Subject: rotary actuator for our indexing tables and arm joints

Hello,

We build small rotary tables and light robot arms. We want one harmonic drive rotary actuator to serve both, with its electronics inside, so that our cabinets hold little more than a supply. We expect to take 500 a year, and the works cost should stay below 1,100 euros each.

It must give 24 N m rated and 54 N m peak, turn endlessly at up to 180 degrees a second, and carry 10 kg at its load face, with the axis horizontal and the load's centre up to 200 mm off the axis. If power fails it must hold 54 N m. At switch-on it must know its output angle without a homing move. We supply 48 V, 150 W continuous and 8 A peak, and command it over CAN. Either of our two 24 V stop channels must, alone and without software, remove the torque and hold the load.

Please keep it within 100 mm diameter, 155 mm length and 2.5 kg. Our plate has an 80 mm recess and twelve positions on a 74 mm circle. Nine take M3 screws; the other three, 120 degrees apart, are pockets left for your own fastenings. The load face stands 25 mm ahead of that mounting face. Our tooling needs a 10 mm pilot, 3 mm high, with six M5 threads and two 4 mm dowel holes on a 24 mm circle.

The machines work two shifts in dry halls at up to 40 °C. Grease must not leak. Fitters stand units on their rear end, and cables leave from there.

We understand that you turn, mill, grind and cut sheet in house, and buy in castings, mouldings, extrusions, sintered parts, heat treatment, plating, springs and assembled boards.

Regards,
Purchasing, machine division

---

**What the gear asks of everything else**

At 180 degrees a second the output turns at 30 rpm. The load's static torque is 10 × 9.81 × 0.2 = 19.6 N m, inside the 24 N m rating. The 54 N m peak sizes the joints.

A size 17 hat-type gear set suits the 80 mm recess and the 74 mm bolt circle, and comes with its own crossed roller bearing. I buy them together: the bearing's outer ring is then the mounting face, and I make no bearing seats for the output. I hold the flexspline by its brim and take the output from the circular spline. With 200 and 202 teeth that gives 202 / 2 = 101:1.

At 75% efficiency the motor must give 24 / (101 × 0.75) = 0.32 N m rated and 0.71 N m peak, at 3,030 rpm. A 51:1 set would need 1.41 N m peak, so more copper and magnet, and twice the holding torque at the motor. A 121:1 set would need 3,630 rpm. A 70 mm frameless motor with a 15 mm stack gives 0.4 N m at 3.3 A and 1 N m peak. At 0.12 N m/A its back-EMF is roughly 38 V at 3,030 rpm but 46 V at 3,630, which leaves almost none of the 48 V to drive current. So 101:1 it is. The motor could push 30 and 75 N m through the gear, so the drive limits current to the gear's ratings.

**One axis, 138 mm long**

A motor beside the gear would make the unit about 80 + 70 = 150 mm wide, against 100 allowed. A packaged motor behind it brings its own covers, bearings and coupling, and competes with the drive for length. I put a frameless motor on the axis, with the brake, encoders and boards behind it.

The motor sets the barrel. The stator is 70 mm across, the register between the housings 76 mm, and the M2.5 screws on an 82 mm circle need metal on both sides. That gives 88 mm. An 80 mm barrel would leave 2 mm outside the register, too little for those threads.

The housings and cover are 6061 bar, turned and milled. A casting tool at, say, 20,000 euros would add 40 euros to each of the first 500 units, and every seat would still need turning. The cost target therefore keeps us with bar, and with laser-cut flat pieces.

The output flange is 7075. Sixteen M3 screws on a 54 mm circle carry 54 / 0.027 = 2,000 N, or 125 N each, which friction takes: about 2 kN of preload at 0.15 gives 300 N. At the tooling's 24 mm circle the force is 4,500 N. Six M5 screws at about 5 kN each only just hold that by friction, so the two dowels matter: at 2,250 N each they press the 7075 with only 94 MPa. The flange is closed, which keeps the grease in.

**Keeping a rigid cam centred**

The cam sits on a 19.99 mm ground pilot of the motor shaft, and four M2.5 screws clamp it to a collar. It can't align itself, so the gear's pilots have 0.01 mm of nominal play, and the front housing's 60.99 mm spigot is held to h6.

The shaft is 42CrMo4, hollow, with ground journals. It runs in a 6804 and a 6903, 35 mm apart between centres. These sit in different housings, joined by a 76 H7 bore and a 75.98 js6 spigot. The worst offset there is 0.03 mm, against a 0.4 mm air gap. At the cam it becomes 0.03 × 21 / 35 = 0.02 mm; with the pilots' play, that must be checked against the gear maker's limit.

One lock nut clamps the front inner ring, rotor hub, shim, rear inner ring and brake hub against a shoulder. The wave generator's thrust at peak torque is about 2 × 54 / 0.0432 × 0.07 × tan 20° = 64 N. A wave spring of 100 N holds the shaft back against it, so the cam setting and encoder gap stay put.

**Holding 54 N m with four small springs**

At the output, a brake with linings of 19.5 mm mean radius would need 54 / (2 × 0.3 × 0.0195) = 4,600 N of spring force. On the motor shaft the same duty is 54 / 101 = 0.53 N m. Four springs of 14 N give 56 × 2 × 0.3 × 0.0195 = 0.65 N m, or 66 N m at the output.

The springs push a steel armature against a lined disc, and the disc against a fixed plate. A 48 V, 15 W coil pulls the armature back 0.2 mm. The magnet's inner pole stands 0.1 mm behind the outer one, so remanence can't hold the armature. I estimate 137 N of pull with a hot coil at 43 V, and about 70 N at the wear limit against 54 N of springs; that is still to be tested. Shims under the plate set the gap, and thinner ones restore it once wear has opened it to 0.3 mm. The disc's 27.2 mm square hole passes over the 25 mm lock nut, so relining leaves the shaft stack clamped.

**Two angles, one board**

The motor turns 101 times for each output turn, so a motor encoder alone can't tell the output angle at switch-on. A sensor at the front would need leads past the gear. Instead an 8 mm shaft runs from the flange through the 10 mm bore of the motor shaft and carries a magnet to the rear. A magnet ring on the motor shaft turns round it, and one board reads both. That saves a board and its leads.

The drive board sits 6 mm behind, joined by a header. A soft pad squeezed from 2 to 1.6 mm takes its heat to the cover. The power and signal sockets stand in a well, the taller one 3.1 mm below the rear face, so the unit rests on metal.

The phase and thermistor leads pass the middle wall in slots filled with silicone, then run in open notches past both boards. No cable crosses a moving joint. O-rings at the gear's joints, a lip seal at the output, one round the motor shaft and one in its bore keep the grease in.

**Building it and getting back in**

The shaft enters the front housing first, then the wave spring and front bearing, stator, rotor, middle housing and rear bearing. The brake is built up from the rear, and the nut is tightened while a spanner holds the collar's flats. The gear, cam and flange follow from the front. Encoders and boards go on from the rear, the leads are plugged in, and the cover closes. For brake wear, the cover, boards and encoder hub come off; the gear stays shut.

**Against the brief**

- Torque: met by the ratings, 24 N m rated and 54 N m peak.
- Speed: to be tested. 180 degrees a second needs 3,030 rpm, where back-EMF leaves about 10 V to drive current; if that is too little at peak torque, the winding needs fewer turns.
- Endless turning: met.
- Payload: met about the axis, 19.6 N m of 24. The bearing takes 100 N × 35.5 mm = 3.6 N m with the load's centre level with the load face; each 10 mm further ahead adds 1 N m, so long tooling is to be checked against the bearing's tilting limit.
- Holding: met by calculation, 66 N m new and about 63 N m at the wear limit; friction to be tested.
- Angle at switch-on: met by the output encoder.
- Supply: rated output is 75 W, so about 100 W at the motor shaft, with 50 W left for losses; at peak it is 226 W, or 4.7 of the 8 A before losses; to be tested.
- CAN: provided on the signal socket.
- Stop channels: one cuts the gate drivers' supply and the brake's high side, the other shuts the drivers down and opens the brake's low side; to be tested.
- Size: met, 88 mm by 138 mm.
- Mass: met by estimate, about 2.15 kg, over the 1.9 kg that I budgeted.
- Interfaces: met, with the load face 25 mm ahead. Three of our screw heads stand 3 mm proud, in your pockets.
- Standing on its rear end, cables to the rear: met for the bare unit, but it stands flat only with the cables and their clip off. If your fitters need them on, which I have yet to ask, the cover must get a taller, notched rim.
- Two shifts at 40 °C, and grease tightness: to be tested, once the gear's life at 3,030 rpm and the path of up to 75 W of heat into your plate are worked out.
- Cost: not costed; prices and machining times must be summed against 1,100 euros before release. Bar stock, laser-cut flats, the bought gear and bearing, and the shared encoder board serve it.

Some weak spots remain. The sockets aren't sealed, so I claim no IP rating. The cam setting and brake gap are shimmed by hand. Braking energy returns to the 48 V line, so the supply needs a shunt regulator. You haven't agreed to that yet; otherwise the drive needs a braking resistor.

One need is missed: the brake has no hand release, so with the power off it would keep a person pinned by the arm. Before the actuator goes into production it must get one that works without power and springs back when let go, as the load is free to fall meanwhile. It has to draw the armature back evenly, by 0.2 mm when new and 0.3 mm when worn, against springs that then push with about 61 N. Still to be worked out are its way through the middle housing between the screws and leads, the force on the hand, a guard against a chance push, and the torque it takes to turn the gear from the arm's side. The model doesn't have this hand release yet.

design.py (build123d, millimetres) builds the pieces and their assembly, and ends with product, the parts list, where each made piece names the folder of its shop programs. Its other words: bodies: what moves as one, the first standing still; joins: how the copies of a body hold; joints: a tree, each at 0 in the pose drawn; after: joints that move first; stops: copies that meet at the end of a range; couples: gears, screws, belts and cables; springs: their two ends; cables: drawn only; order: each copy with the way it comes from, and how far; show: about six seconds of the product at work; stands: false if it is held, hung or bolted down; mounted: what a wall, door or bench holds; part_of: the larger machine; in_place: wound, tied or threaded where it sits; yearly: how many are made in a year; spec: the ratings, loads, sizes and flows of such a product; drives: what moves each axis; tools: tool points with their payload; unit: two parts of one bought reducer or screw; tolerances: datums, sizes and fits that matter, by piece. Part 1 of 2:

FILE: design.py
"""Integrated harmonic drive rotary actuator, size 17, 101:1, 48 V, with brake, two encoders and drive."""
import math

from build123d import *


# Stations run along the axis from the bearing ring's front face, positive to the rear.
# Angles run from the top toward the near side. Every round piece is built along its own z, which points to the rear.

# Threads: pitch and tap drill
PITCH = {2: 0.4, 2.5: 0.45, 3: 0.5, 4: 0.7, 5: 0.8, 15: 1}
TAP_DRILL = {2: 1.6, 2.5: 2.05, 3: 2.5, 4: 3.3, 5: 4.2}
CLEAR = {2: 2.4, 2.5: 2.9, 3: 3.4}
TAP_RUN_OUT = 3  # pitches drilled under a blind thread
MOUTH = 0.4  # chamfer on a tapped or reamed hole, on diameter
REAM_STOCK, REAM_RUN_OUT = 0.2, 0.6
REGISTER_PLAY, SPIGOT_PLAY, GLUE_PLAY, SLIP_PLAY, PRESS = 0.08, 0.03, 0.05, 0.02, 0.01  # on diameter
GEAR_PLAY = 0.01  # of the four pilots that centre the wave generator in the circular spline
MOTOR_REGISTER_PLAY = 0.02  # the middle of g6, in an H7 bore, between the two housings that carry the motor shaft's bearings

# Strain wave gear, size 17 hat type, and its crossed roller bearing
RATIO = 101  # 200 and 202 teeth
GEAR_D, RING_W, BRIM_W = 80, 16, 3
RING_PCD, RING_HOLES, RING_HOLE_D = 74, 12, 3.5
RING_ANGLES = [k * 360 / RING_HOLES for k in range(RING_HOLES)]
RING_SCREW_ANGLES = RING_ANGLES[1::4]
BRIM_SCREW_ANGLES = [45, 135, 225, 315]
SPLINE_D, SPLINE_FRONT, SPLINE_W = 60, -7.5, 6.5
SPLINE_PCD, SPLINE_STEP = 54, 18
SPLINE_SCREW_ANGLES = [SPLINE_STEP + 90 * k for k in range(4)]
FLANGE_ANGLES = [a for a in range(0, 360, SPLINE_STEP) if a not in SPLINE_SCREW_ANGLES]
OUTPUT_ANGLE = 45.5
RACE_D, OUTPUT_SEAL_D, OUTPUT_SEAL_W = 59.4, 68, 4.2
ROLLER_PCD, ROLLER_AT, ROLLER_D, ROLLERS = 60, 10.5, 4.5, 36
INNER_RING_BORE, INNER_RING_W, INNER_RING_THREAD = 46, 16, 8
FLEX_BORE, FLEX_WALL, TEETH_D, BRIM_BORE = 42.2, 0.26, 43.3, 61
BRIM_PILOT_D, BRIM_PILOT_L, SPLINE_PILOT_L, PILOT_END_PLAY = 68, 1.5, 3, 0.1  # both splines are piloted in the bearing's rings
CAM_D, CAM_LIFT, CAM_W, WAVE_D = 30.3, 0.21, 6.5, 41.74
CAM_BORE, CAM_LIP_D, CAM_LIP_W, CAM_HOLE_D = 20, 32.5, 1, 2.7
RETAINER_T, RETAINER_PCD, RETAINER_ANGLES = 1, 25, [45, 135, 225, 315]
CAM_SETTING = 19.5  # from the brim's rear face to the cam's shoulder
CORD, CORD_GROOVE_W, CORD_GROOVE_DEPTH = 1, 1.5, 0.8  # O-rings
BRIM_ORING, SPLINE_ORING = 63, INNER_RING_BORE
SPLINE_REAR = SPLINE_FRONT + SPLINE_W

# Output flange
FLANGE_D, FLANGE_W, LIP_W = 64, 9.5, 3.5
BOSS_D, BOSS_H, PILOT_D, PILOT_H = 32, 8, 10, 3
LOAD_PCD, LOAD_THREAD, LOAD_DEPTH = 24, 5, 10
LOAD_ANGLES, LOAD_DOWEL_ANGLES = [60 * k for k in range(6)], [150, 330]
LOAD_DOWEL_D, LOAD_DOWEL_DEPTH = 4, 6
COUNTERBORE_D, COUNTERBORE_DEPTH, COUNTERBORE_MOUTH = 6, 5, 7
GREASE_ROOM_D, GREASE_ROOM_DEPTH = 45, 2.5  # clears the flexspline's rim
FLANGE_AT = SPLINE_FRONT - FLANGE_W

# Housings
BARREL_D, FRONT_L, MIDDLE_L, COVER_L = 88, 40, 27, 24
NECK_L, NECK_BLEND, BARREL_ROUND, SEAM = 6, 2, 1.5, 0.5
NECK_POCKET_W, NECK_POCKET_DEPTH = 6, 4
TIE_PCD, TIE_THREAD, TIE_POCKET_W = 82, 2.5, 5
MIDDLE_ANGLES, MIDDLE_POCKET_DEPTH = [14.5 + 45 * k for k in range(8)], 5
COVER_ANGLES, COVER_POCKET_DEPTH = [a + 22.5 for a in MIDDLE_ANGLES], 3.5
RING_THREAD_DEPTH, FRONT_TIE_DEPTH, MIDDLE_TIE_DEPTH = 7.5, 9, 6
DOWEL_D, DOWEL_L, DOWEL_DEPTH, DOWEL_PLAY, DOWEL_ANGLE = 2.5, 6, 3.5, 0.1, MIDDLE_ANGLES[4] + 11.25
REGISTER_D, FRONT_REGISTER_L, REAR_SPIGOT_L, GEAR_SPIGOT_L = 76, 14, 3, 2
NOSE_D, NOSE_L, FRONT_WALL, SHOULDER_BORE = 39.5, 13, 5, 26.5
MIDDLE_BORE, MIDDLE_SPIGOT_L, MIDDLE_WALL, MIDDLE_HUB_D, MIDDLE_HUB_L = 73, 8, 6, 36, 4
LEAD_SLOT_R, LEAD_SLOT_SIZE, LEAD_SLOT_CORNER, LEAD_SLOT_ANGLES = 30.5, (9, 14), 3, [0, 270]  # passes the motor plug with its latch
COVER_BORE, COVER_WALL, WELL_BORE, WELL_D = 74, 2.5, 38, 42  # the sockets stand in a well, below the rear face
CLIP_THREAD, CLIP_DEPTH, CLIP_PCD, CLIP_ANGLE = 3, 6, 81, MIDDLE_ANGLES[4]  # for the P-clip of the machine's cables
FRONT_AT = RING_W + BRIM_W
MIDDLE_AT = FRONT_AT + FRONT_L
COVER_AT = MIDDLE_AT + MIDDLE_L
WALL_FRONT = MIDDLE_AT - MIDDLE_SPIGOT_L
WALL_REAR = WALL_FRONT + MIDDLE_WALL
AXIS_HEIGHT = BARREL_D / 2

# Bearings and seals: bore, outside, width, and a bearing's inner ring
FRONT_BEARING, REAR_BEARING, TAIL_BEARING = (20, 32, 7, 23.8), (17, 30, 7, 21.2), (7, 11, 3, 8.2)
SHAFT_SEAL, BORE_SEAL, LIP_GRIP, SEAL_PRESS = (22, 35, 5), (10, 16, 4), 0.2, 0.2
FRONT_BEARING_AT, REAR_BEARING_AT, WAVE_SPRING_H, BALL_SHARE = 14, 49, 1.5, 0.25
WAVE_SPRING_BORE, WAVE_SPRING_D, WAVE_SPRING_T = 25.2, 31.2, 0.5  # holds the shaft back against the wave generator's thrust
BRAKE_AT = REAR_BEARING_AT + REAR_BEARING[2]

# Frameless motor, 12 slots and 14 poles
STATOR_D, STATOR_BORE, STACK, STATOR_AT, AIR_GAP = 70, 42, 15, 29, 0.4
SLOTS, POLES, TOOTH_W, YOKE_BORE, END_TURN, END_TURN_ROOM, STAR_RING_W = 12, 14, 5, 63, 3.5, 68, 1.2
ROTOR_BORE, ROTOR_W, MAGNET_T, LEAD_R = 32, 16, 2, 31.5
ROTOR_AT = STATOR_AT - (ROTOR_W - STACK) / 2
WINDING_END = STATOR_AT + STACK + END_TURN + STAR_RING_W
THERMISTOR_D, THERMISTOR_L, THERMISTOR_R = 2.4, 5, 30.5

# Motor shaft and what it carries
SHAFT_AT = FRONT_AT - CAM_SETTING - CAM_W
COLLAR_D, COLLAR_W, COLLAR_FLATS, FRONT_BORE, FRONT_BORE_L, SHAFT_BORE = 30, 4.5, 27, 14, 24, 10
NUT_THREAD, NUT_W, NUT_AT, RELIEF_D, RELIEF_W, SHAFT_END = 15, 5, 75, 13.5, 2, 80.5
KEY_W, KEY_L, KEYSEAT_DEPTH, KEYWAY_DEPTH, KEYS_AT = 2, 10, 1.2, 1, [36, 64]
SHIM_D, SHIM_T, HUB_NOSE_D, HUB_FLANGE_D = 21, 0.5, 23.5, 35
ROTOR_HUB_AT = FRONT_BEARING_AT + FRONT_BEARING[2]
ROTOR_HUB_L = REAR_BEARING_AT - SHIM_T - ROTOR_HUB_AT

# Spring-applied brake, built up on the shaft, so that the disc slides freely onto its hub before the springs clamp it
BRAKE_D, BRAKE_BORE, BRAKE_W, BRAKE_PCD = 56, 23, 11, 49
COIL_BORE, COIL_D, COIL_DEPTH, COIL_SLOT_W, COIL_SLOT_DEPTH, COIL_SLOT_ANGLE = 32, 43, 8.5, 3, 6.5, 90
SPRING_ANGLES, PLATE_ANGLES, BRAKE_SCREW_ANGLES = [45, 135, 225, 315], [0, 120, 240], [60, 180, 300]
BRAKE_GAP, PLATE_T, PLATE_D = 0.2, 2.6, 57  # the gap may wear to 0.3, which the coil still closes hot and at 43 V
POLE_RELIEF, POLE_RELIEF_BAND = 0.1, 0.03  # the inner pole stands back, so that remanence can't hold the armature once the coil is off
DISC_D, DISC_T, LINING_BORE, LINING_T = 42, 1.5, 36, 0.75
SPACER_D, SPACER_BORE, NOTCH_W, HEAD_NOTCH_W = 5.5, 3.2, 5.9, 6.5
GAP_SHIM_D, GAP_SHIM_T = 6, 0.3  # picked in steps of 0.05 to set the gap; thinner ones take up wear
SQUARE, SQUARE_PLAY, SQUARE_CORNER, SQUARE_LEAD_IN, SQUARE_AT, SQUARE_L = 27, 0.2, 4, 0.5, 70.3, 3.2  # the disc comes off over the lock nut
BRAKE_HUB_D, HUB_PILOT_D, HUB_PCD, HUB_SCREW, HUB_SCREW_ANGLES, HUB_DOWEL_ANGLE = 35.5, 25.5, 30, 2, [90, 270], 180
SPRING_D, SPRING_WIRE, SPRING_COILS, SPRING_FITTED, SPRING_FREE = 3, 0.5, 7, 6.5, 8.9  # 14 N each; 0.65 N m in all at the linings' friction of 0.3
ADJUSTER, ADJUSTER_THREAD_DEPTH = 4, 6.5  # 0.6 either way sets the torque by a quarter
ARMATURE_AT = BRAKE_AT + BRAKE_W + BRAKE_GAP
DISC_AT = ARMATURE_AT + PLATE_T + LINING_T
PLATE_AT = DISC_AT + DISC_T + LINING_T
SPACER_L = PLATE_AT - GAP_SHIM_T - BRAKE_AT - BRAKE_W
BRAKE_HUB_L = NUT_AT - BRAKE_AT
SPRING_AT = ARMATURE_AT - SPRING_FITTED

# Encoders
ROD_D, ROD_PILOT_D, ROD_PILOT_L, ROD_THREAD, ROD_TIP_L, SLEEVE_L = 8, 6, 3, 5, 11, 10
TOMMY_D, TOMMY_Z = 3, 70
MAGNET_D, MAGNET_W, ANGLE_CHIP_H, MAGNET_GAP = 10, 2.5, 1.2, 1  # 0.3 off the chip's centre costs about 0.01 degree
HOLDER_FLATS, HOLDER_W, HOLDER_THREAD, HOLDER_STEM_L, HOLDER_RELIEF_D, HOLDER_RELIEF_W = 12, 3.5, 4, 6, 3, 2
CODE_RING_D, CODE_RING_BORE, CODE_RING_W, CODE_CHIP_H, CODE_GAP = 56, 41, 1.5, 0.9, 0.5  # its tracks lie outside the magnet's field
ENCODER_FOOT_D, ENCODER_FOOT_L, ENCODER_WEB, ENCODER_HUB_D, ENCODER_HUB_BORE = 35, 2.5, 5, 42, 38
ROD_AT = SPLINE_FRONT - GREASE_ROOM_DEPTH
ENCODER_HUB_AT, TAIL_BEARING_AT = SQUARE_AT + SQUARE_L, SHAFT_END - TAIL_BEARING[2]

# Boards, with their chips toward the front; their x points up and their y to the far side
BOARD_D, BOARD_T, ENCODER_BOARD_D, BOARD_HOLE_D = 72, 1.6, MIDDLE_BORE - 0.2, 2.7  # the middle housing's bore centres the encoder board
STANDOFF_PCD, STANDOFF_ANGLES, LONG_STANDOFF, SHORT_STANDOFF, STUD_L, SHORT_THREAD = 65, [45, 135, 225, 315], 30, 6, 6, 4.5
LEAD_NOTCH_W, LEAD_NOTCH_R, LEAD_NOTCH_CORNER, PHASE_NOTCH = 6, 27, 1, (25, -14)  # the leads pass both boards in open notches
GUARD_NOTCH_R, GUARD_PHASE_NOTCH = 31, (27, -17)  # the encoder board's notches end outside the encoder ring, and keep the leads off its rim
ENCODER_BOARD_AT = WALL_REAR + LONG_STANDOFF
DRIVE_BOARD_AT = ENCODER_BOARD_AT + BOARD_T + SHORT_STANDOFF
MAGNET_FACE, CODE_RING_FACE = ENCODER_BOARD_AT - ANGLE_CHIP_H - MAGNET_GAP, ENCODER_BOARD_AT - CODE_CHIP_H - CODE_GAP
ENCODER_HUB_L = CODE_RING_FACE - ENCODER_HUB_AT
PAD_T, PAD_SQUEEZE, PAD_PLAY = 2, 0.4, 0.1
PHASE_WIRE, SENSOR_WIRE, BRAKE_WIRE, LEAD_BOW, PHASE_SPREAD = 1.5, 0.8, 1, 5, 1.9
# Sockets on the drive board's rear face: body (length, width, height), its offset from the pins, pins a row, pitch, hole, pegs (x, y, diameter),
# the ramp that a latch catches, and place (x, y, angle). Side-entry ones open toward their -y, and give the plug's width and the length that stands out
MOTOR_SOCKET = dict(body=(12.65, 9.9, 4.4), offset=-4, pins=3, pitch=3, hole=1.02, pegs=[(0, -4.32, 3)], ramp=1.4, plug=(9.85, 7.7), spot=(28.2, 9, 0))  # Micro-Fit 43650-0300
BRAKE_SOCKET = dict(body=(7.9, 7.6, 5.5), offset=-0.6, pins=2, pitch=2, plug=(5.8, 2.5), spot=(-12, -28, 90))  # JST PH
THERMISTOR_SOCKET = dict(body=(5.75, 4, 4.2), offset=-0.4, pins=2, pitch=1.25, plug=(3.75, 3), spot=(-10, THERMISTOR_R, 90))  # JST GH
POWER_SOCKET = dict(body=(10.2, 5.2, 10.7), offset=0, pins=2, pitch=5, hole=1.8, spot=(-7.5, 8, 0))  # XT30
SIGNAL_SOCKET = dict(body=(13.15, 7.4, 9.9), offset=0.3, pins=3, rows=2, pitch=3, hole=1.02, pegs=[(-6, -2.44, 1.02), (6, -2.44, 1.02)], ramp=1.4,
                     spot=(-8, -5.5, 0))  # Micro-Fit 43045-0612
LAMPS = [dict(pins=2, pitch=2.54, hole=0.9, spot=(-2, y, 0)) for y in (16, -16)]
ENCODER_SOCKET = dict(body=(4, 8, 4.5), pins=2, rows=4, pitch=2, pin=0.5, spot=(-23, -13, 0))  # joins the two boards
SOCKET_WALL, SOCKET_FLOOR, PLUG_PRESS, LATCH_W, LATCH_H = 0.7, 2, 0.04, 4, 8
WINDOW_PLAY, WINDOW_CORNER, LAMP_HOLE_D, LAMP_FLANGE_D = 0.5, 1.5, 3.2, 3.8


def C(size):
    """A chamfered corner of a section."""
    return chamfer, size


def R(size):
    """A rounded corner of a section."""
    return fillet, size


# Sections of the turned pieces: the outside and the inside, each from front to rear, as (diameter, z, corner)
ROOM_Z = FLANGE_W - GREASE_ROOM_DEPTH
FLANGE_SECTION = (
    [(PILOT_D, -BOSS_H - PILOT_H, C(0.3)), (PILOT_D, -BOSS_H, R(0.4)), (BOSS_D, -BOSS_H, C(0.3)), (BOSS_D, 0, R(0.5)),
     (FLANGE_D, 0, C(0.5)), (FLANGE_D, FLANGE_W + LIP_W, C(0.3))],
    [(0, -BOSS_H - PILOT_H), (0, ROOM_Z), (GREASE_ROOM_D, ROOM_Z, R(0.4)), (GREASE_ROOM_D, FLANGE_W - CORD_GROOVE_DEPTH),
     (SPLINE_ORING + 2 * CORD, FLANGE_W - CORD_GROOVE_DEPTH, R(0.2)), (SPLINE_ORING + 2 * CORD, FLANGE_W),
     (SPLINE_D + SPIGOT_PLAY, FLANGE_W, R(0.4)), (SPLINE_D + SPIGOT_PLAY, FLANGE_W + LIP_W, C(0.5))])

SPRING_SEAT_Z, STATOR_Z = FRONT_BEARING_AT - WAVE_SPRING_H - FRONT_AT, STATOR_AT - FRONT_AT
FRONT_SECTION = (
    [(NOSE_D, -NOSE_L, C(0.5)), (NOSE_D, -GEAR_SPIGOT_L, R(1)), (BRIM_BORE - GEAR_PLAY, -GEAR_SPIGOT_L, C(0.5)),
     (BRIM_BORE - GEAR_PLAY, 0, R(0.4)), (GEAR_D, 0, C(0.3)), (GEAR_D, NECK_L, R(NECK_BLEND)), (BARREL_D, NECK_L, R(BARREL_ROUND)),
     (BARREL_D, FRONT_L, C(SEAM))],
    [(SHAFT_SEAL[1], -NOSE_L, C(0.5)), (SHAFT_SEAL[1], SHAFT_SEAL[2] - NOSE_L, R(0.4)), (SHOULDER_BORE, SHAFT_SEAL[2] - NOSE_L),
     (SHOULDER_BORE, SPRING_SEAT_Z), (FRONT_BEARING[1] + SLIP_PLAY, SPRING_SEAT_Z, R(0.4)), (FRONT_BEARING[1] + SLIP_PLAY, FRONT_WALL, C(0.3)),
     (END_TURN_ROOM, FRONT_WALL, R(0.5)), (END_TURN_ROOM, STATOR_Z), (STATOR_D + GLUE_PLAY, STATOR_Z, R(0.4)),
     (STATOR_D + GLUE_PLAY, FRONT_L - FRONT_REGISTER_L, C(1)), (REGISTER_D, FRONT_L - FRONT_REGISTER_L, R(1)), (REGISTER_D, FRONT_L, C(0.6))])

MIDDLE_HUB_Z, MIDDLE_WALL_Z = -MIDDLE_SPIGOT_L - MIDDLE_HUB_L, WALL_REAR - MIDDLE_AT
REAR_SEAT_Z, BRAKE_SEAT_Z = REAR_BEARING_AT - MIDDLE_AT, BRAKE_AT - MIDDLE_AT
MIDDLE_SECTION = (
    [(MIDDLE_HUB_D, MIDDLE_HUB_Z, C(0.5)), (MIDDLE_HUB_D, -MIDDLE_SPIGOT_L, R(1)), (REGISTER_D - MOTOR_REGISTER_PLAY, -MIDDLE_SPIGOT_L, C(0.8)),
     (REGISTER_D - MOTOR_REGISTER_PLAY, 0, R(0.4)), (BARREL_D, 0, C(SEAM)), (BARREL_D, MIDDLE_L, C(SEAM)),
     (REGISTER_D - REGISTER_PLAY, MIDDLE_L, R(0.4)), (REGISTER_D - REGISTER_PLAY, MIDDLE_L + REAR_SPIGOT_L, C(0.4))],
    [(SHOULDER_BORE, MIDDLE_HUB_Z), (SHOULDER_BORE, REAR_SEAT_Z), (REAR_BEARING[1] + SLIP_PLAY, REAR_SEAT_Z, R(0.4)),
     (REAR_BEARING[1] + SLIP_PLAY, BRAKE_SEAT_Z, C(0.5)),
     (BRAKE_D + 2 * SPIGOT_PLAY, BRAKE_SEAT_Z, R(0.4)), (BRAKE_D + 2 * SPIGOT_PLAY, MIDDLE_WALL_Z, C(0.3)), (MIDDLE_BORE, MIDDLE_WALL_Z, R(0.5)),
     (MIDDLE_BORE, MIDDLE_L + REAR_SPIGOT_L, C(0.3))])

WELL_Z = DRIVE_BOARD_AT + BOARD_T + PAD_T - PAD_SQUEEZE - COVER_AT
WELL_FLOOR_Z = WELL_Z + COVER_WALL
COVER_SECTION = (
    [(BARREL_D, 0, C(SEAM)), (BARREL_D, COVER_L, C(SEAM))],
    [(REGISTER_D, 0, C(0.6)), (REGISTER_D, REAR_SPIGOT_L + 1, R(0.4)), (COVER_BORE, REAR_SPIGOT_L + 1, C(0.3)), (COVER_BORE, WELL_Z), (0, WELL_Z),
     (0, WELL_FLOOR_Z), (WELL_BORE, WELL_FLOOR_Z, R(0.4)), (WELL_BORE, COVER_L, C(SEAM))])

SHAFT_L, COLLAR_Z, RELIEF_Z = SHAFT_END - SHAFT_AT, CAM_W + CAM_LIP_W, NUT_AT - 0.5 - RELIEF_W - SHAFT_AT
FRONT_JOURNAL_Z, ROTOR_SEAT_Z, HUB_SEAT_Z = FRONT_BEARING_AT - SHAFT_AT, ROTOR_HUB_AT - 0.5 - SHAFT_AT, BRAKE_AT - 0.5 - SHAFT_AT
CAM_PILOT_D, FRONT_JOURNAL_D, REAR_JOURNAL_D = CAM_BORE - GEAR_PLAY, FRONT_BEARING[0] + PRESS, REAR_BEARING[0] + PRESS
HUB_SEAT_D, CREST_D, TAIL_SEAT_Z = NUT_THREAD - SLIP_PLAY, NUT_THREAD - 0.04, TAIL_BEARING_AT - SHAFT_AT  # the thread is M15x1 6g
SHAFT_SECTION = (
    [(CAM_PILOT_D, 0, C(0.4)), (CAM_PILOT_D, COLLAR_Z, R(0.8)), (COLLAR_D, COLLAR_Z, C(0.3)), (COLLAR_D, COLLAR_Z + COLLAR_W, C(0.3)),
     (SHAFT_SEAL[0], COLLAR_Z + COLLAR_W, R(1)), (SHAFT_SEAL[0], FRONT_JOURNAL_Z, C(0.4)),
     (FRONT_JOURNAL_D, FRONT_JOURNAL_Z), (FRONT_JOURNAL_D, ROTOR_SEAT_Z, C(0.5)), (REAR_JOURNAL_D, ROTOR_SEAT_Z),
     (REAR_JOURNAL_D, HUB_SEAT_Z, C(0.5)), (HUB_SEAT_D, HUB_SEAT_Z, R(0.4)), (HUB_SEAT_D, RELIEF_Z), (CREST_D, RELIEF_Z + RELIEF_W), (CREST_D, SHAFT_L, C(0.5))],
    [(BORE_SEAL[1], 0, C(0.5)), (BORE_SEAL[1], BORE_SEAL[2], R(0.4)), (FRONT_BORE, BORE_SEAL[2]), (FRONT_BORE, FRONT_BORE_L),
     (SHAFT_BORE, FRONT_BORE_L + (FRONT_BORE - SHAFT_BORE) / 2 / math.tan(math.radians(59))), (SHAFT_BORE, TAIL_SEAT_Z),
     (TAIL_BEARING[1] + SLIP_PLAY, TAIL_SEAT_Z, R(0.2)), (TAIL_BEARING[1] + SLIP_PLAY, SHAFT_L, C(0.3))])

ROTOR_Z = ROTOR_AT - ROTOR_HUB_AT
ROTOR_HUB_SECTION = (
    [(HUB_NOSE_D, 0, C(0.3)), (HUB_NOSE_D, ROTOR_Z - 1.5, R(1)), (HUB_FLANGE_D, ROTOR_Z - 1.5, C(0.3)), (HUB_FLANGE_D, ROTOR_Z, C(0.3)),
     (ROTOR_BORE - GLUE_PLAY, ROTOR_Z, R(0.4)), (ROTOR_BORE - GLUE_PLAY, ROTOR_Z + ROTOR_W, C(0.8)), (HUB_NOSE_D, ROTOR_Z + ROTOR_W, R(1)),
     (HUB_NOSE_D, ROTOR_HUB_L, C(0.3))],
    [(REAR_JOURNAL_D + SLIP_PLAY, 0, C(0.5)), (REAR_JOURNAL_D + SLIP_PLAY, ROTOR_HUB_L, C(0.3))])

BRAKE_BODY_SECTION = ([(BRAKE_D, 0, C(0.5)), (BRAKE_D, BRAKE_W, C(0.3))], [(BRAKE_BORE, 0, C(0.3)), (BRAKE_BORE, BRAKE_W, C(0.3))])
SQUARE_Z, HUB_FACE_Z = SQUARE_AT - BRAKE_AT, ENCODER_HUB_AT - BRAKE_AT
BRAKE_HUB_SECTION = (
    [(SHIM_D, 0, C(0.3)), (SHIM_D, SQUARE_Z, R(0.4)), (BRAKE_HUB_D, SQUARE_Z), (BRAKE_HUB_D, HUB_FACE_Z),
     (HUB_PILOT_D - SLIP_PLAY, HUB_FACE_Z), (HUB_PILOT_D - SLIP_PLAY, BRAKE_HUB_L, C(0.3))],
    [(NUT_THREAD, 0, C(0.5)), (NUT_THREAD, BRAKE_HUB_L, C(0.3))])
SPACER_SECTION = ([(SPACER_D, 0, C(0.3)), (SPACER_D, SPACER_L, C(0.3))], [(SPACER_BORE, 0), (SPACER_BORE, SPACER_L)])

ROD_L, ROD_JOURNAL_Z = MAGNET_FACE - HOLDER_W - ROD_AT, TAIL_BEARING_AT - 1.5 - ROD_AT  # the journal is free to slide in its bearing
ROD_RELIEF_D, ROD_RELIEF_W, MAGNET_POCKET_D, HOLDER_THREAD_DEPTH = 3.8, 2, MAGNET_D + 0.1, HOLDER_STEM_L + 1.5
ROD_SECTION = (
    [(ROD_THREAD, -ROD_TIP_L, C(0.6)), (ROD_THREAD, -ROD_PILOT_L - 0.2), (ROD_PILOT_D - SLIP_PLAY, 0.3 - ROD_PILOT_L),
     (ROD_PILOT_D - SLIP_PLAY, SLEEVE_L), (ROD_D, SLEEVE_L, C(0.2)), (ROD_D, ROD_JOURNAL_Z - 0.5),
     (TAIL_BEARING[0] - SLIP_PLAY, ROD_JOURNAL_Z), (TAIL_BEARING[0] - SLIP_PLAY, ROD_L, C(0.3))],
    [(0, -ROD_TIP_L), (0, ROD_L)])

HOLDER_D = math.ceil(HOLDER_FLATS / math.cos(math.radians(30)))
HOLDER_SECTION = (
    [(HOLDER_THREAD, -HOLDER_STEM_L, C(0.5)), (HOLDER_THREAD, 0), (HOLDER_D, 0, C(1)), (HOLDER_D, HOLDER_W, C(1))],
    [(0, -HOLDER_STEM_L), (0, HOLDER_W - MAGNET_W), (MAGNET_POCKET_D, HOLDER_W - MAGNET_W), (MAGNET_POCKET_D, HOLDER_W)])

CODE_RING_Z = ENCODER_HUB_L - CODE_RING_W
ENCODER_HUB_SECTION = (
    [(ENCODER_FOOT_D, 0, C(0.3)), (ENCODER_FOOT_D, ENCODER_FOOT_L, R(0.4)), (ENCODER_HUB_D, ENCODER_FOOT_L, C(0.3)), (ENCODER_HUB_D, CODE_RING_Z - 1.5, R(1)),
     (CODE_RING_D, CODE_RING_Z - 1.5, C(0.3)), (CODE_RING_D, CODE_RING_Z, C(0.3)),
     (CODE_RING_BORE - GLUE_PLAY, CODE_RING_Z, R(0.4)), (CODE_RING_BORE - GLUE_PLAY, ENCODER_HUB_L, C(0.3))],
    [(HUB_PILOT_D, 0, C(0.3)), (HUB_PILOT_D, ENCODER_WEB), (ENCODER_HUB_BORE, ENCODER_WEB, R(0.4)), (ENCODER_HUB_BORE, ENCODER_HUB_L, C(0.3))])


def half_section(outside, inside):
    """The sketch that a round piece is revolved from."""
    corners = outside + inside[::-1]
    with BuildSketch(Plane.XZ) as sketch:
        Polygon(*[(d / 2, z) for d, z, *_ in corners[::-1]], align=None)
        for d, z, (finish, size) in (c for c in corners if len(c) > 2):
            finish(sketch.vertices().sort_by_distance((d / 2, z, 0))[0], size)
    return sketch.sketch


def ring_section(bore, outside, width, edge=0.0, z=0.0):
    corner = (C(edge),) if edge else ()
    return half_section(*([(d, z, *corner), (d, z + width, *corner)] for d in (outside, bore)))


def polar(radius, angle):
    return radius * math.cos(math.radians(angle)), radius * math.sin(math.radians(angle))


def circle_of(pcd, angles, z=0.0, front=False):
    """Places on a bolt circle, on a face that looks to the rear or to the front."""
    return [Rot(0, 0, a) * Pos(pcd / 2, 0, z) * Rot(180 * front, 0, 0) for a in angles]


def drill_depth(thread, depth):
    return depth + TAP_RUN_OUT * PITCH[thread]


def tapped_hole(thread, depth, mouth=MOUTH):
    CounterSinkHole(thread / 2, (thread + mouth) / 2, depth, 90)
    Hole(TAP_DRILL[thread] / 2, drill_depth(thread, depth))


def reamed_hole(d, depth):
    CounterSinkHole(d / 2, (d + MOUTH) / 2, depth, 90)
    Hole((d - REAM_STOCK) / 2, depth + REAM_RUN_OUT)


def screw_pockets(pcd, angles, width, z):
    """Pockets for screw heads, open to the outside."""
    with BuildSketch(Plane.XY.offset(z)) as sketch:
        with Locations(*circle_of(pcd + 2 * width, angles)):
            SlotCenterToCenter(2 * width, width)
    return sketch.sketch


def keyway(bore):
    with BuildSketch() as sketch:
        Rectangle(bore / 2 + KEYWAY_DEPTH, KEY_W, align=(Align.MIN, Align.CENTER))
    return sketch.sketch


def lead_slot(angle, z=0.0):
    with BuildSketch(Plane.XY.offset(z)) as sketch:
        with Locations(*circle_of(2 * LEAD_SLOT_R, [angle])):
            RectangleRounded(*LEAD_SLOT_SIZE, LEAD_SLOT_CORNER)
    return sketch.sketch


def on_board(spot):
    return Pos(*spot[:2]) * Rot(0, 0, spot[2])


def pin_row(part):
    rows = part.get("rows", 1)
    return [((k - (part["pins"] - 1) / 2) * part["pitch"], (row - (rows - 1) / 2) * part["pitch"]) for row in range(rows) for k in range(part["pins"])]


def board_outline(d, notch_r, phase_notch):
    """A round board with its screw holes, and notches for the phase, thermistor and brake leads."""
    with BuildSketch() as sketch:
        Circle(d / 2)
        with Locations(phase_notch, *circle_of(2 * notch_r, [90, 270])):
            RectangleRounded(d / 2, LEAD_NOTCH_W, LEAD_NOTCH_CORNER, align=(Align.MIN, Align.CENTER), mode=Mode.SUBTRACT)
        with Locations(*circle_of(STANDOFF_PCD, STANDOFF_ANGLES)):
            Circle(BOARD_HOLE_D / 2, mode=Mode.SUBTRACT)
    return sketch.sketch


def window(socket, play):
    """Middle and size of a socket's window in the cover or the pad; the board faces the other way, so its y is their -y."""
    (x, y, _), (length, width, _), ramp = socket["spot"], socket["body"], socket.get("ramp", 0)
    return (x, -y - socket["offset"] + ramp / 2), (length + 2 * play, width + ramp + 2 * play)


LAMP_SPOTS = [(lamp["spot"][0], -lamp["spot"][1]) for lamp in LAMPS]


# ---------------------------------------------------------------- made pieces

def make_output_flange():
    with BuildPart() as flange:
        revolve(half_section(*FLANGE_SECTION), Axis.Z)
        with Locations(*circle_of(SPLINE_PCD, FLANGE_ANGLES, front=True)):
            CounterSinkHole(COUNTERBORE_D / 2, COUNTERBORE_MOUTH / 2, COUNTERBORE_DEPTH, 90)
            Hole(CLEAR[3] / 2, FLANGE_W)
        with Locations(*circle_of(LOAD_PCD, LOAD_ANGLES, -BOSS_H, front=True)):
            tapped_hole(LOAD_THREAD, LOAD_DEPTH, MOUTH / 2)
        with Locations(*circle_of(LOAD_PCD, LOAD_DOWEL_ANGLES, -BOSS_H, front=True)):
            reamed_hole(LOAD_DOWEL_D, LOAD_DOWEL_DEPTH)
        with Locations((0, 0, ROOM_Z)):  # seat of the sensing shaft
            reamed_hole(ROD_PILOT_D, ROD_PILOT_L + 0.5)
            tapped_hole(ROD_THREAD, ROD_TIP_L + 1.5)
    return flange.part


def make_front_housing():
    with BuildPart() as housing:
        revolve(half_section(*FRONT_SECTION), Axis.Z)
        extrude(screw_pockets(RING_PCD, BRIM_SCREW_ANGLES, NECK_POCKET_W, 0), NECK_POCKET_DEPTH, mode=Mode.SUBTRACT)
        revolve(ring_section(BRIM_ORING, BRIM_ORING + 2 * CORD_GROOVE_W, CORD_GROOVE_DEPTH), Axis.Z, mode=Mode.SUBTRACT)
        with Locations(*circle_of(RING_PCD, RING_ANGLES, front=True)):
            tapped_hole(3, RING_THREAD_DEPTH)
        with Locations(*circle_of(TIE_PCD, MIDDLE_ANGLES, FRONT_L)):
            tapped_hole(TIE_THREAD, FRONT_TIE_DEPTH)
        with Locations(*circle_of(TIE_PCD, [DOWEL_ANGLE], FRONT_L)):
            reamed_hole(DOWEL_D - PRESS, DOWEL_DEPTH)
    return housing.part


def make_middle_housing():
    with BuildPart() as housing:
        revolve(half_section(*MIDDLE_SECTION), Axis.Z)
        extrude(screw_pockets(TIE_PCD, MIDDLE_ANGLES, TIE_POCKET_W, MIDDLE_L), -MIDDLE_POCKET_DEPTH, mode=Mode.SUBTRACT)
        with Locations(*circle_of(TIE_PCD, MIDDLE_ANGLES)):
            Hole(CLEAR[TIE_THREAD] / 2, MIDDLE_L)
        with Locations(*circle_of(TIE_PCD, COVER_ANGLES, MIDDLE_L)):
            tapped_hole(TIE_THREAD, MIDDLE_TIE_DEPTH)
        with Locations(*circle_of(TIE_PCD, [DOWEL_ANGLE], MIDDLE_L)):
            reamed_hole(DOWEL_D - PRESS, DOWEL_DEPTH)
        with Locations(*circle_of(TIE_PCD, [DOWEL_ANGLE], front=True)):
            CounterSinkHole((DOWEL_D + DOWEL_PLAY) / 2, DOWEL_D / 2 + MOUTH, DOWEL_DEPTH, 90)
        with Locations(*circle_of(BRAKE_PCD, BRAKE_SCREW_ANGLES, -MIDDLE_SPIGOT_L, front=True)):
            CounterSinkHole(3 / 2, (3 + MOUTH) / 2, MIDDLE_WALL, 90)
        with Locations(*circle_of(STANDOFF_PCD, STANDOFF_ANGLES, -MIDDLE_SPIGOT_L, front=True)):
            CounterSinkHole(2.5 / 2, (2.5 + MOUTH) / 2, MIDDLE_WALL, 90)
        for angle in LEAD_SLOT_ANGLES:  # ways for the motor and thermistor plugs
            extrude(lead_slot(angle, -MIDDLE_SPIGOT_L), MIDDLE_WALL, dir=(0, 0, 1), mode=Mode.SUBTRACT)
    return housing.part


def make_rear_cover():
    with BuildPart() as cover:
        revolve(half_section(*COVER_SECTION), Axis.Z)
        extrude(screw_pockets(TIE_PCD, COVER_ANGLES, TIE_POCKET_W, COVER_L), -COVER_POCKET_DEPTH, mode=Mode.SUBTRACT)
        with Locations(*circle_of(TIE_PCD, COVER_ANGLES)):
            Hole(CLEAR[TIE_THREAD] / 2, COVER_L)
        with Locations(*circle_of(TIE_PCD, [DOWEL_ANGLE], front=True)):
            CounterSinkHole((DOWEL_D + DOWEL_PLAY) / 2, DOWEL_D / 2 + MOUTH, DOWEL_DEPTH, 90)
        with Locations(*circle_of(CLIP_PCD, [CLIP_ANGLE], COVER_L)):
            tapped_hole(CLIP_THREAD, CLIP_DEPTH)
        revolve(ring_section(WELL_D, COVER_BORE, COVER_L - COVER_WALL - WELL_Z, z=WELL_Z), Axis.Z, mode=Mode.SUBTRACT)  # room for plugs and capacitors
        with BuildSketch(Plane.XY.offset(WELL_Z)):  # windows for the sockets and lamps
            for middle, size in (window(socket, WINDOW_PLAY) for socket in (POWER_SOCKET, SIGNAL_SOCKET)):
                with Locations(middle):
                    RectangleRounded(*size, WINDOW_CORNER)
            with Locations(*LAMP_SPOTS):
                Circle(LAMP_HOLE_D / 2)
        extrude(amount=COVER_WALL, mode=Mode.SUBTRACT)
    return cover.part


def make_gap_pad():
    with BuildPart() as pad:
        with BuildSketch():
            Circle(WELL_D / 2)
            for middle, size in (window(socket, PAD_PLAY) for socket in (POWER_SOCKET, SIGNAL_SOCKET)):
                with Locations(middle):
                    Rectangle(*size, mode=Mode.SUBTRACT)
            with Locations(*LAMP_SPOTS):
                Circle(LAMP_FLANGE_D / 2 + PAD_PLAY, mode=Mode.SUBTRACT)
        extrude(amount=PAD_T)
    return pad.part


def make_motor_shaft():
    with BuildPart() as shaft:
        revolve(half_section(*SHAFT_SECTION), Axis.Z)
        revolve(ring_section(RELIEF_D, COLLAR_D, RELIEF_W, z=RELIEF_Z), Axis.Z, mode=Mode.SUBTRACT)
        with Locations(*circle_of(COLLAR_FLATS, [0, 180], COLLAR_Z)):  # a spanner holds these flats while the lock nut is tightened
            Box(COLLAR_D, COLLAR_D, COLLAR_W, align=(Align.MIN, Align.CENTER, Align.MIN), mode=Mode.SUBTRACT)
        for station, seat in zip(KEYS_AT, (REAR_BEARING[0], NUT_THREAD)):
            with BuildSketch(Plane.YZ.offset(seat / 2 - KEYSEAT_DEPTH)):
                with Locations((0, station - SHAFT_AT)):
                    SlotOverall(KEY_L, KEY_W, rotation=90)
            extrude(amount=KEY_W, mode=Mode.SUBTRACT)
        with Locations(*circle_of(RETAINER_PCD, RETAINER_ANGLES, COLLAR_Z, front=True)):  # the wave generator is bolted here
            CounterSinkHole(2.5 / 2, (2.5 + MOUTH) / 2, COLLAR_W, 90)
    return shaft.part


def make_cam_retainer():  # keeps the wave bearing on the cam and the bore seal in its seat
    with BuildPart() as retainer:
        with BuildSketch():
            Circle(CAM_LIP_D / 2)
            Circle(FRONT_BORE / 2, mode=Mode.SUBTRACT)
        extrude(amount=RETAINER_T)
        with Locations(*circle_of(RETAINER_PCD, RETAINER_ANGLES)):
            Hole(CLEAR[2.5] / 2)
    return retainer.part


def make_rotor_hub():
    with BuildPart() as hub:
        revolve(half_section(*ROTOR_HUB_SECTION), Axis.Z)
        extrude(keyway(REAR_BEARING[0]), ROTOR_HUB_L, mode=Mode.SUBTRACT)
    return hub.part


def make_brake_body():
    with BuildPart() as body:
        revolve(half_section(*BRAKE_BODY_SECTION), Axis.Z)
        with BuildSketch(Plane.XY.offset(BRAKE_W)):  # the coil's groove
            Circle(COIL_D / 2)
            Circle(COIL_BORE / 2, mode=Mode.SUBTRACT)
        extrude(amount=-COIL_DEPTH, mode=Mode.SUBTRACT)
        with BuildSketch(Plane.XY.offset(BRAKE_W)):  # the armature lands on the outer pole alone
            Circle(COIL_D / 2)
        extrude(amount=-POLE_RELIEF, mode=Mode.SUBTRACT)
        with BuildSketch(Plane.XY.offset(BRAKE_W)):  # the way out for its leads
            with Locations(*circle_of(BRAKE_PCD, [COIL_SLOT_ANGLE])):
                Rectangle(BRAKE_D - COIL_D, COIL_SLOT_W)
        extrude(amount=-COIL_SLOT_DEPTH, mode=Mode.SUBTRACT)
        with Locations(*circle_of(BRAKE_PCD, PLATE_ANGLES, front=True)):
            CounterSinkHole(3 / 2, (3 + MOUTH) / 2, BRAKE_W, 90)
        with Locations(*circle_of(BRAKE_PCD, BRAKE_SCREW_ANGLES)):
            Hole(CLEAR[3] / 2, BRAKE_W)
        with Locations(*circle_of(BRAKE_PCD, SPRING_ANGLES, front=True)):  # spring pockets, tapped for the adjusters
            CounterSinkHole(ADJUSTER / 2, (ADJUSTER + MOUTH) / 2, ADJUSTER_THREAD_DEPTH, 90)
            Hole(TAP_DRILL[ADJUSTER] / 2, BRAKE_W)
    return body.part


def make_armature():
    with BuildPart() as armature:
        with BuildSketch():
            Circle(BRAKE_D / 2)
            Circle(BRAKE_BORE / 2, mode=Mode.SUBTRACT)
        extrude(amount=PLATE_T)
        extrude(screw_pockets(BRAKE_PCD, PLATE_ANGLES, NOTCH_W, 0), PLATE_T, mode=Mode.SUBTRACT)
        extrude(screw_pockets(BRAKE_PCD, BRAKE_SCREW_ANGLES, HEAD_NOTCH_W, 0), PLATE_T, mode=Mode.SUBTRACT)
    return armature.part


def make_brake_plate():
    with BuildPart() as plate:
        with BuildSketch():
            Circle(PLATE_D / 2)
            Circle(LINING_BORE / 2, mode=Mode.SUBTRACT)
        extrude(amount=PLATE_T)
        with Locations(*circle_of(BRAKE_PCD, PLATE_ANGLES)):
            Hole(CLEAR[3] / 2)
    return plate.part


def make_friction_disc():  # the carrier of the two linings
    with BuildPart() as disc:
        with BuildSketch():
            Circle(DISC_D / 2)
            RectangleRounded(SQUARE + SQUARE_PLAY, SQUARE + SQUARE_PLAY, SQUARE_CORNER, rotation=45, mode=Mode.SUBTRACT)
        extrude(amount=DISC_T)
    return disc.part


def make_brake_hub():  # aluminium, so that it draws no flux from the magnet's inner pole
    with BuildPart() as hub:
        revolve(half_section(*BRAKE_HUB_SECTION), Axis.Z)
        with BuildSketch(Plane.XY.offset(SQUARE_Z)):  # the square drives the friction disc
            Circle(BRAKE_HUB_D)
            RectangleRounded(SQUARE, SQUARE, SQUARE_CORNER, rotation=45, mode=Mode.SUBTRACT)
        extrude(amount=SQUARE_L, mode=Mode.SUBTRACT)
        chamfer(hub.faces().filter_by(Plane.XY).sort_by(Axis.Z)[-2].outer_wire().edges(), SQUARE_LEAD_IN)
        extrude(keyway(NUT_THREAD), BRAKE_HUB_L, mode=Mode.SUBTRACT)
        for d, angles in ((HUB_SCREW, HUB_SCREW_ANGLES), (DOWEL_D - PRESS, [HUB_DOWEL_ANGLE])):  # for the encoder hub
            with Locations(*circle_of(HUB_PCD, angles, HUB_FACE_Z)):
                CounterSinkHole(d / 2, (d + MOUTH) / 2, SQUARE_L, 90)
    return hub.part


def make_brake_spacer():
    with BuildPart() as spacer:
        revolve(half_section(*SPACER_SECTION), Axis.Z)
    return spacer.part


def make_brake_spring():
    with BuildPart() as spring:
        revolve(ring_section(SPRING_D - 2 * SPRING_WIRE, SPRING_D, SPRING_FITTED), Axis.Z)
    return spring.part


def make_sensing_shaft():
    with BuildPart() as rod:
        revolve(half_section(*ROD_SECTION), Axis.Z)
        revolve(ring_section(ROD_RELIEF_D, ROD_D, ROD_RELIEF_W, z=-ROD_PILOT_L - ROD_RELIEF_W), Axis.Z, mode=Mode.SUBTRACT)
        with Locations(*[Pos(0, 0, TOMMY_Z) * Rot(0, 90 * side, 0) * Pos(0, 0, ROD_D / 2) for side in (1, -1)]):  # for the bar that tightens it
            CounterSinkHole(TOMMY_D / 2, TOMMY_D / 2 + MOUTH, ROD_D / 2, 90)
        with Locations((0, 0, ROD_L)):
            tapped_hole(HOLDER_THREAD, HOLDER_THREAD_DEPTH)
    return rod.part


def make_magnet_holder():
    with BuildPart() as holder:
        revolve(half_section(*HOLDER_SECTION), Axis.Z)
        extrude(hex_socket(HOLDER_FLATS, HOLDER_W), -HOLDER_W - HOLDER_STEM_L, mode=Mode.INTERSECT)
        revolve(ring_section(HOLDER_RELIEF_D, HOLDER_D, HOLDER_RELIEF_W, z=-HOLDER_RELIEF_W), Axis.Z, mode=Mode.SUBTRACT)
    return holder.part


def make_encoder_hub():  # seats on the brake hub's face and pilot, clocked by a dowel
    with BuildPart() as hub:
        revolve(half_section(*ENCODER_HUB_SECTION), Axis.Z)
        for d, angles in ((CLEAR[HUB_SCREW], HUB_SCREW_ANGLES), (DOWEL_D + DOWEL_PLAY, [HUB_DOWEL_ANGLE])):
            with Locations(*circle_of(HUB_PCD, angles, front=True)):
                CounterSinkHole(d / 2, (d + MOUTH) / 2, ENCODER_WEB, 90)
    return hub.part


def make_encoder_board():
    with BuildPart() as board:
        extrude(board_outline(ENCODER_BOARD_D, GUARD_NOTCH_R, GUARD_PHASE_NOTCH), BOARD_T)
    return board.part


def make_drive_board():
    with BuildPart() as board:
        extrude(board_outline(BOARD_D, LEAD_NOTCH_R, PHASE_NOTCH), BOARD_T)
        for part in (MOTOR_SOCKET, POWER_SOCKET, SIGNAL_SOCKET, *LAMPS):
            for x, y, d in [(*pin, part["hole"]) for pin in pin_row(part)] + part.get("pegs", []):
                with Locations(on_board(part["spot"]) * Pos(x, y)):
                    Hole(d / 2)
    return board.part


# ---------------------------------------------------------------- bought gear and output bearing

def raceway(d, depth):
    """The corners of a 90 degree raceway in the face of diameter d."""
    half = abs(depth) - abs(d - ROLLER_PCD) / 2
    return [(d, ROLLER_AT - half), (ROLLER_PCD + 2 * depth, ROLLER_AT), (d, ROLLER_AT + half)]

def make_bearing_outer_ring():
    bore, seal_seat, floor = 2 * ROLLER_PCD - RACE_D, OUTPUT_SEAL_W + 0.3, RING_W - BRIM_PILOT_L - PILOT_END_PLAY
    with BuildPart() as ring:
        revolve(half_section([(GEAR_D, 0, C(0.4)), (GEAR_D, RING_W, C(0.4))],
                             [(OUTPUT_SEAL_D, 0, C(0.3)), (OUTPUT_SEAL_D, seal_seat), (bore, seal_seat), *raceway(bore, 3.25), (bore, floor),
                              (BRIM_PILOT_D, floor), (BRIM_PILOT_D, RING_W, C(0.3))]), Axis.Z)
        revolve(ring_section(BRIM_ORING, BRIM_ORING + 2 * CORD_GROOVE_W, CORD_GROOVE_DEPTH, z=RING_W - BRIM_PILOT_L - CORD_GROOVE_DEPTH), Axis.Z, mode=Mode.SUBTRACT)
        with Locations(*circle_of(RING_PCD, RING_ANGLES, front=True)):
            CounterSinkHole(RING_HOLE_D / 2, RING_HOLE_D / 2 + MOUTH, RING_W, 90)
        with Locations(*circle_of(RING_PCD, BRIM_SCREW_ANGLES, RING_W)):
            Hole(3 / 2, INNER_RING_THREAD)
    return ring.part


def make_bearing_inner_ring():
    rear, rebate, floor = SPLINE_REAR + INNER_RING_W, SPLINE_ORING + 2 * CORD_GROOVE_W, SPLINE_REAR + CORD_GROOVE_DEPTH
    with BuildPart() as ring:
        revolve(half_section([(RACE_D, SPLINE_REAR, C(0.3)), *raceway(RACE_D, -3.05), (RACE_D, rear, C(0.3))],
                             [(rebate, SPLINE_REAR), (rebate, floor), (INNER_RING_BORE, floor, C(0.2)), (INNER_RING_BORE, rear, C(1))]), Axis.Z)
        with Locations(*[Rot(0, 0, 360 * k / ROLLERS) * Pos(ROLLER_PCD / 2, 0, ROLLER_AT) * Rot(0, 45 + 90 * k, 0) for k in range(ROLLERS)]):
            Cylinder(ROLLER_D / 2, ROLLER_D - 0.4)  # the crossed rollers, drawn with this ring
        for thread, angles in ((3, FLANGE_ANGLES), (2.5, SPLINE_SCREW_ANGLES)):
            with Locations(*circle_of(SPLINE_PCD, angles, SPLINE_REAR)):
                Hole(thread / 2, INNER_RING_THREAD)
    return ring.part


def make_output_seal():
    lip, out, w = RACE_D - LIP_GRIP, OUTPUT_SEAL_D + SEAL_PRESS, OUTPUT_SEAL_W
    with BuildPart() as seal:
        revolve(half_section([(out, 0, C(0.3)), (out, w, C(0.3)), (out - 2, w), (out - 2, 1.4), (lip + 3, 1.4), (lip + 3, w - 0.6)],
                             [(out - 2, 0), (out - 2.4, 0.3), (lip + 4, 0.3), (lip + 3.6, 0), (lip + 2.4, 0), (lip + 2, 0.3), (lip + 0.5, 0.1),
                              (lip + 0.5, 0.6), (lip + 1.4, 1.4), (lip, w - 1.4), (lip + 1, w - 0.6)]), Axis.Z)
    return seal.part


def make_flexspline():  # drawn round, at the size that it takes over the lobes, without its teeth
    tube, front, diaphragm = FLEX_BORE + 2 * FLEX_WALL, SPLINE_FRONT + 0.3, RING_W + 0.4
    pilot, pilot_face = BRIM_PILOT_D - GEAR_PLAY, RING_W - BRIM_PILOT_L
    with BuildPart() as spline:
        revolve(half_section([(TEETH_D, front), (TEETH_D, 0), (tube, 1.5), (tube, RING_W, R(0.8)), (BRIM_BORE, RING_W, R(0.4)), (BRIM_BORE, pilot_face),
                              (pilot, pilot_face, C(0.3)), (pilot, RING_W), (GEAR_D, RING_W, C(0.2)), (GEAR_D, FRONT_AT, C(0.4))],
                             [(FLEX_BORE, front), (FLEX_BORE, diaphragm, R(1.1)), (BRIM_BORE, diaphragm, R(0.4)), (BRIM_BORE, FRONT_AT, C(0.4))]), Axis.Z)
        with Locations(*circle_of(RING_PCD, RING_ANGLES + BRIM_SCREW_ANGLES, FRONT_AT)):
            Hole(RING_HOLE_D / 2, BRIM_W)
    return spline.part


def make_circular_spline():  # without its teeth
    bore, spigot = TEETH_D + 0.1, INNER_RING_BORE - GEAR_PLAY
    with BuildPart() as spline:
        revolve(half_section([(SPLINE_D, 0, C(0.4)), (SPLINE_D, SPLINE_W, C(0.3)), (spigot, SPLINE_W), (spigot, SPLINE_W + SPLINE_PILOT_L, C(0.3))],
                             [(bore, 0, C(0.2)), (bore, SPLINE_W + SPLINE_PILOT_L, C(0.3))]), Axis.Z)
        with Locations(*circle_of(SPLINE_PCD, FLANGE_ANGLES)):
            Hole(CLEAR[3] / 2, SPLINE_W)
        with Locations(*circle_of(SPLINE_PCD, SPLINE_SCREW_ANGLES, front=True)):
            CounterBoreHole(CLEAR[2.5] / 2, 2.4, 3, SPLINE_W)
    return spline.part


def make_wave_cam():  # the gear set's own hardened cam, ground true to its bore
    with BuildPart() as cam:
        with BuildSketch():
            Ellipse(CAM_D / 2 + CAM_LIFT, CAM_D / 2 - CAM_LIFT)
        extrude(amount=CAM_W)
        with BuildSketch(Plane.XY.offset(CAM_W)):
            Circle(CAM_LIP_D / 2)
        extrude(amount=CAM_LIP_W)
        with Locations((0, 0, COLLAR_Z)):
            CounterSinkHole(CAM_BORE / 2, CAM_BORE / 2 + 1, COLLAR_Z, 90)
        with Locations(*circle_of(RETAINER_PCD, RETAINER_ANGLES)):
            Hole(CAM_HOLE_D / 2)
    return cam.part


def make_wave_bearing():  # the flexible ball bearing as it sits on the cam
    balls, ball_d, pitch_d = 23, 4, (CAM_D + WAVE_D) / 2
    with BuildPart() as bearing:
        with BuildSketch():
            for d, mode in ((WAVE_D, Mode.ADD), (WAVE_D - 2.2, Mode.SUBTRACT), (CAM_D + 2.2, Mode.ADD), (CAM_D, Mode.SUBTRACT)):
                Ellipse(d / 2 + CAM_LIFT, d / 2 - CAM_LIFT, mode=mode)
        extrude(amount=CAM_W)
        with Locations(*[(polar(pitch_d / 2 + CAM_LIFT, a)[0], polar(pitch_d / 2 - CAM_LIFT, a)[1], CAM_W / 2) for a in (5 + 360 * k / balls for k in range(balls))]):
            Sphere(ball_d / 2)
    return bearing.part


# ---------------------------------------------------------------- bought motor, brake coil, linings and encoder magnets

TOOTH_ANGLES = [(k + 0.5) * 360 / SLOTS for k in range(SLOTS)]


def make_stator():
    with BuildPart() as stator:
        with BuildSketch():
            Circle(STATOR_BORE / 2 + 1.5)
            with PolarLocations(STATOR_BORE / 2, SLOTS):  # slot openings
                Rectangle(5, 2, mode=Mode.SUBTRACT)
            with Locations(*circle_of((YOKE_BORE + STATOR_BORE) / 2, TOOTH_ANGLES)):
                Rectangle((YOKE_BORE - STATOR_BORE) / 2 + 1, TOOTH_W)
            Circle(STATOR_BORE / 2, mode=Mode.SUBTRACT)
        extrude(amount=STACK)
        revolve(ring_section(YOKE_BORE, STATOR_D, STACK, 0.3), Axis.Z)
    return stator.part


def make_stator_winding():
    inner, outer, side = 23, 30.5, 3.3
    with BuildPart() as winding:
        with BuildSketch(*[Plane(Rot(0, 0, a) * Plane.YZ.offset(inner).location * Pos(0, STACK / 2)) for a in TOOTH_ANGLES]):
            RectangleRounded(TOOTH_W + 2 * side, STACK + 2 * END_TURN + 0.4, side)
            Rectangle(TOOTH_W, STACK, mode=Mode.SUBTRACT)
        extrude(amount=outer - inner)
        revolve(ring_section(2 * inner + 2, END_TURN_ROOM - 2, STAR_RING_W, z=STACK + END_TURN), Axis.Z)
        with Locations(*circle_of(2 * THERMISTOR_R, LEAD_SLOT_ANGLES[1:], STACK + END_TURN)):
            Hole((THERMISTOR_D + GLUE_PLAY) / 2, STAR_RING_W)
    return winding.part


def make_thermistor():
    with BuildPart() as bead:
        Cylinder(THERMISTOR_D / 2, THERMISTOR_L, align=(Align.CENTER, Align.CENTER, Align.MAX))
        fillet(bead.edges().sort_by(Axis.Z)[0], 1)
    return bead.part


def make_rotor():
    outside = STATOR_BORE - 2 * AIR_GAP
    with BuildPart() as rotor:
        revolve(ring_section(ROTOR_BORE, outside, ROTOR_W, 0.4), Axis.Z)
        with Locations((0, 0, ROTOR_W / 2)), PolarLocations(outside / 2, POLES):  # gaps between the magnets
            Box(2 * MAGNET_T, 1, ROTOR_W, mode=Mode.SUBTRACT)
    return rotor.part


def make_brake_coil():
    with BuildPart() as coil:
        revolve(ring_section(COIL_BORE + 0.2, COIL_D - 0.2, COIL_DEPTH - 0.5, 0.5), Axis.Z)
    return coil.part


def make_lining():
    with BuildPart() as lining:
        revolve(ring_section(LINING_BORE, DISC_D, LINING_T), Axis.Z)
    return lining.part


def make_encoder_ring():
    with BuildPart() as ring:
        revolve(ring_section(CODE_RING_BORE, CODE_RING_D, CODE_RING_W, 0.3), Axis.Z)
    return ring.part


def make_sensing_magnet():
    with BuildPart() as magnet:
        Cylinder(MAGNET_D / 2, MAGNET_W, align=(Align.CENTER, Align.CENTER, Align.MIN))
        chamfer(magnet.edges().filter_by(GeomType.CIRCLE), 0.2)
    return magnet.part


# ---------------------------------------------------------------- standard parts

def make_inner_ring(bore, outside, width, land):
    with BuildPart() as ring:
        revolve(half_section([(land, 0), (land, width)], [(bore, 0, C(0.3)), (bore, width, C(0.3))]), Axis.Z)
        with Locations((0, 0, width / 2)):  # the raceway
            Torus((bore + outside) / 4, BALL_SHARE * (outside - bore) / 2 + 0.05, mode=Mode.SUBTRACT)
    return ring.part


def make_outer_ring(bore, outside, width, land):
    rim, shield = outside - (land - bore) * 0.8, land + 0.1
    with BuildPart() as ring:
        revolve(half_section([(outside, 0, C(0.3)), (outside, width, C(0.3))],
                             [(rim, 0), (rim, 0.3), (shield, 0.3), (shield, width - 0.3), (rim, width - 0.3), (rim, width)]), Axis.Z)
        with Locations((0, 0, width / 2)):  # the balls, drawn as one ring with the shields
            Torus((bore + outside) / 4, BALL_SHARE * (outside - bore) / 2)
    return ring.part


def make_lip_seal(bore, outside, width):
    """The lip and the open side look to the front."""
    lip, outside = bore - LIP_GRIP, outside + SEAL_PRESS
    with BuildPart() as seal:
        revolve(half_section([(lip + 3.4, 0.5), (lip + 3.4, width - 1.2), (outside - 2.4, width - 1.2), (outside - 2.4, 0), (outside, 0), (outside, width, C(0.5))],
                             [(lip + 1.2, 0.5), (lip, 1.5), (lip + 1.4, width - 1.2), (lip + 1.4, width)]), Axis.Z)
    return seal.part


def make_o_ring(bore):
    with BuildPart() as ring:
        Torus((bore + CORD) / 2, CORD / 2)
    return ring.part


def make_wave_spring():
    strip, waves, press = WAVE_SPRING_T, 3, 0.2
    rise = (WAVE_SPRING_H + press - strip) / 2
    with BuildPart() as spring:
        rims = [Edge.make_spline([(*polar(d / 2, a), rise * (1 + math.cos(math.radians(waves * a))) - press) for a in range(0, 360, 10)], periodic=True)
                for d in (WAVE_SPRING_BORE, WAVE_SPRING_D)]
        add(Solid.extrude(Face.make_surface_from_curves(*rims), (0, 0, strip)))
    return spring.part


def make_seal_sleeve():  # the bore seal's land; the lip meets nothing but its lead-in, as the shaft behind it is thinner
    with BuildPart() as sleeve:
        revolve(half_section([(BORE_SEAL[0], 0, C(0.3)), (BORE_SEAL[0], SLEEVE_L, C(0.5))], [(ROD_PILOT_D, 0, C(0.3)), (ROD_PILOT_D, SLEEVE_L, C(0.3))]), Axis.Z)
    return sleeve.part


def make_shim(bore, outside, thickness):
    with BuildPart() as shim:
        revolve(ring_section(bore + 0.1, outside, thickness), Axis.Z)
    return shim.part


def make_lock_nut():  # KM2
    with BuildPart() as nut:
        revolve(half_section([(21, 0), (25, 1.2), (25, NUT_W, C(0.3))], [(NUT_THREAD, 0), (NUT_THREAD, NUT_W)]), Axis.Z)
        with PolarLocations(12.5, 4):
            Box(4, 4, 2 * NUT_W, mode=Mode.SUBTRACT)
    return nut.part


def make_key():  # DIN 6885 A
    with BuildPart() as key:
        with BuildSketch(Plane.YZ):
            SlotOverall(KEY_L, KEY_W, rotation=90)
        extrude(amount=KEY_W)
    return key.part
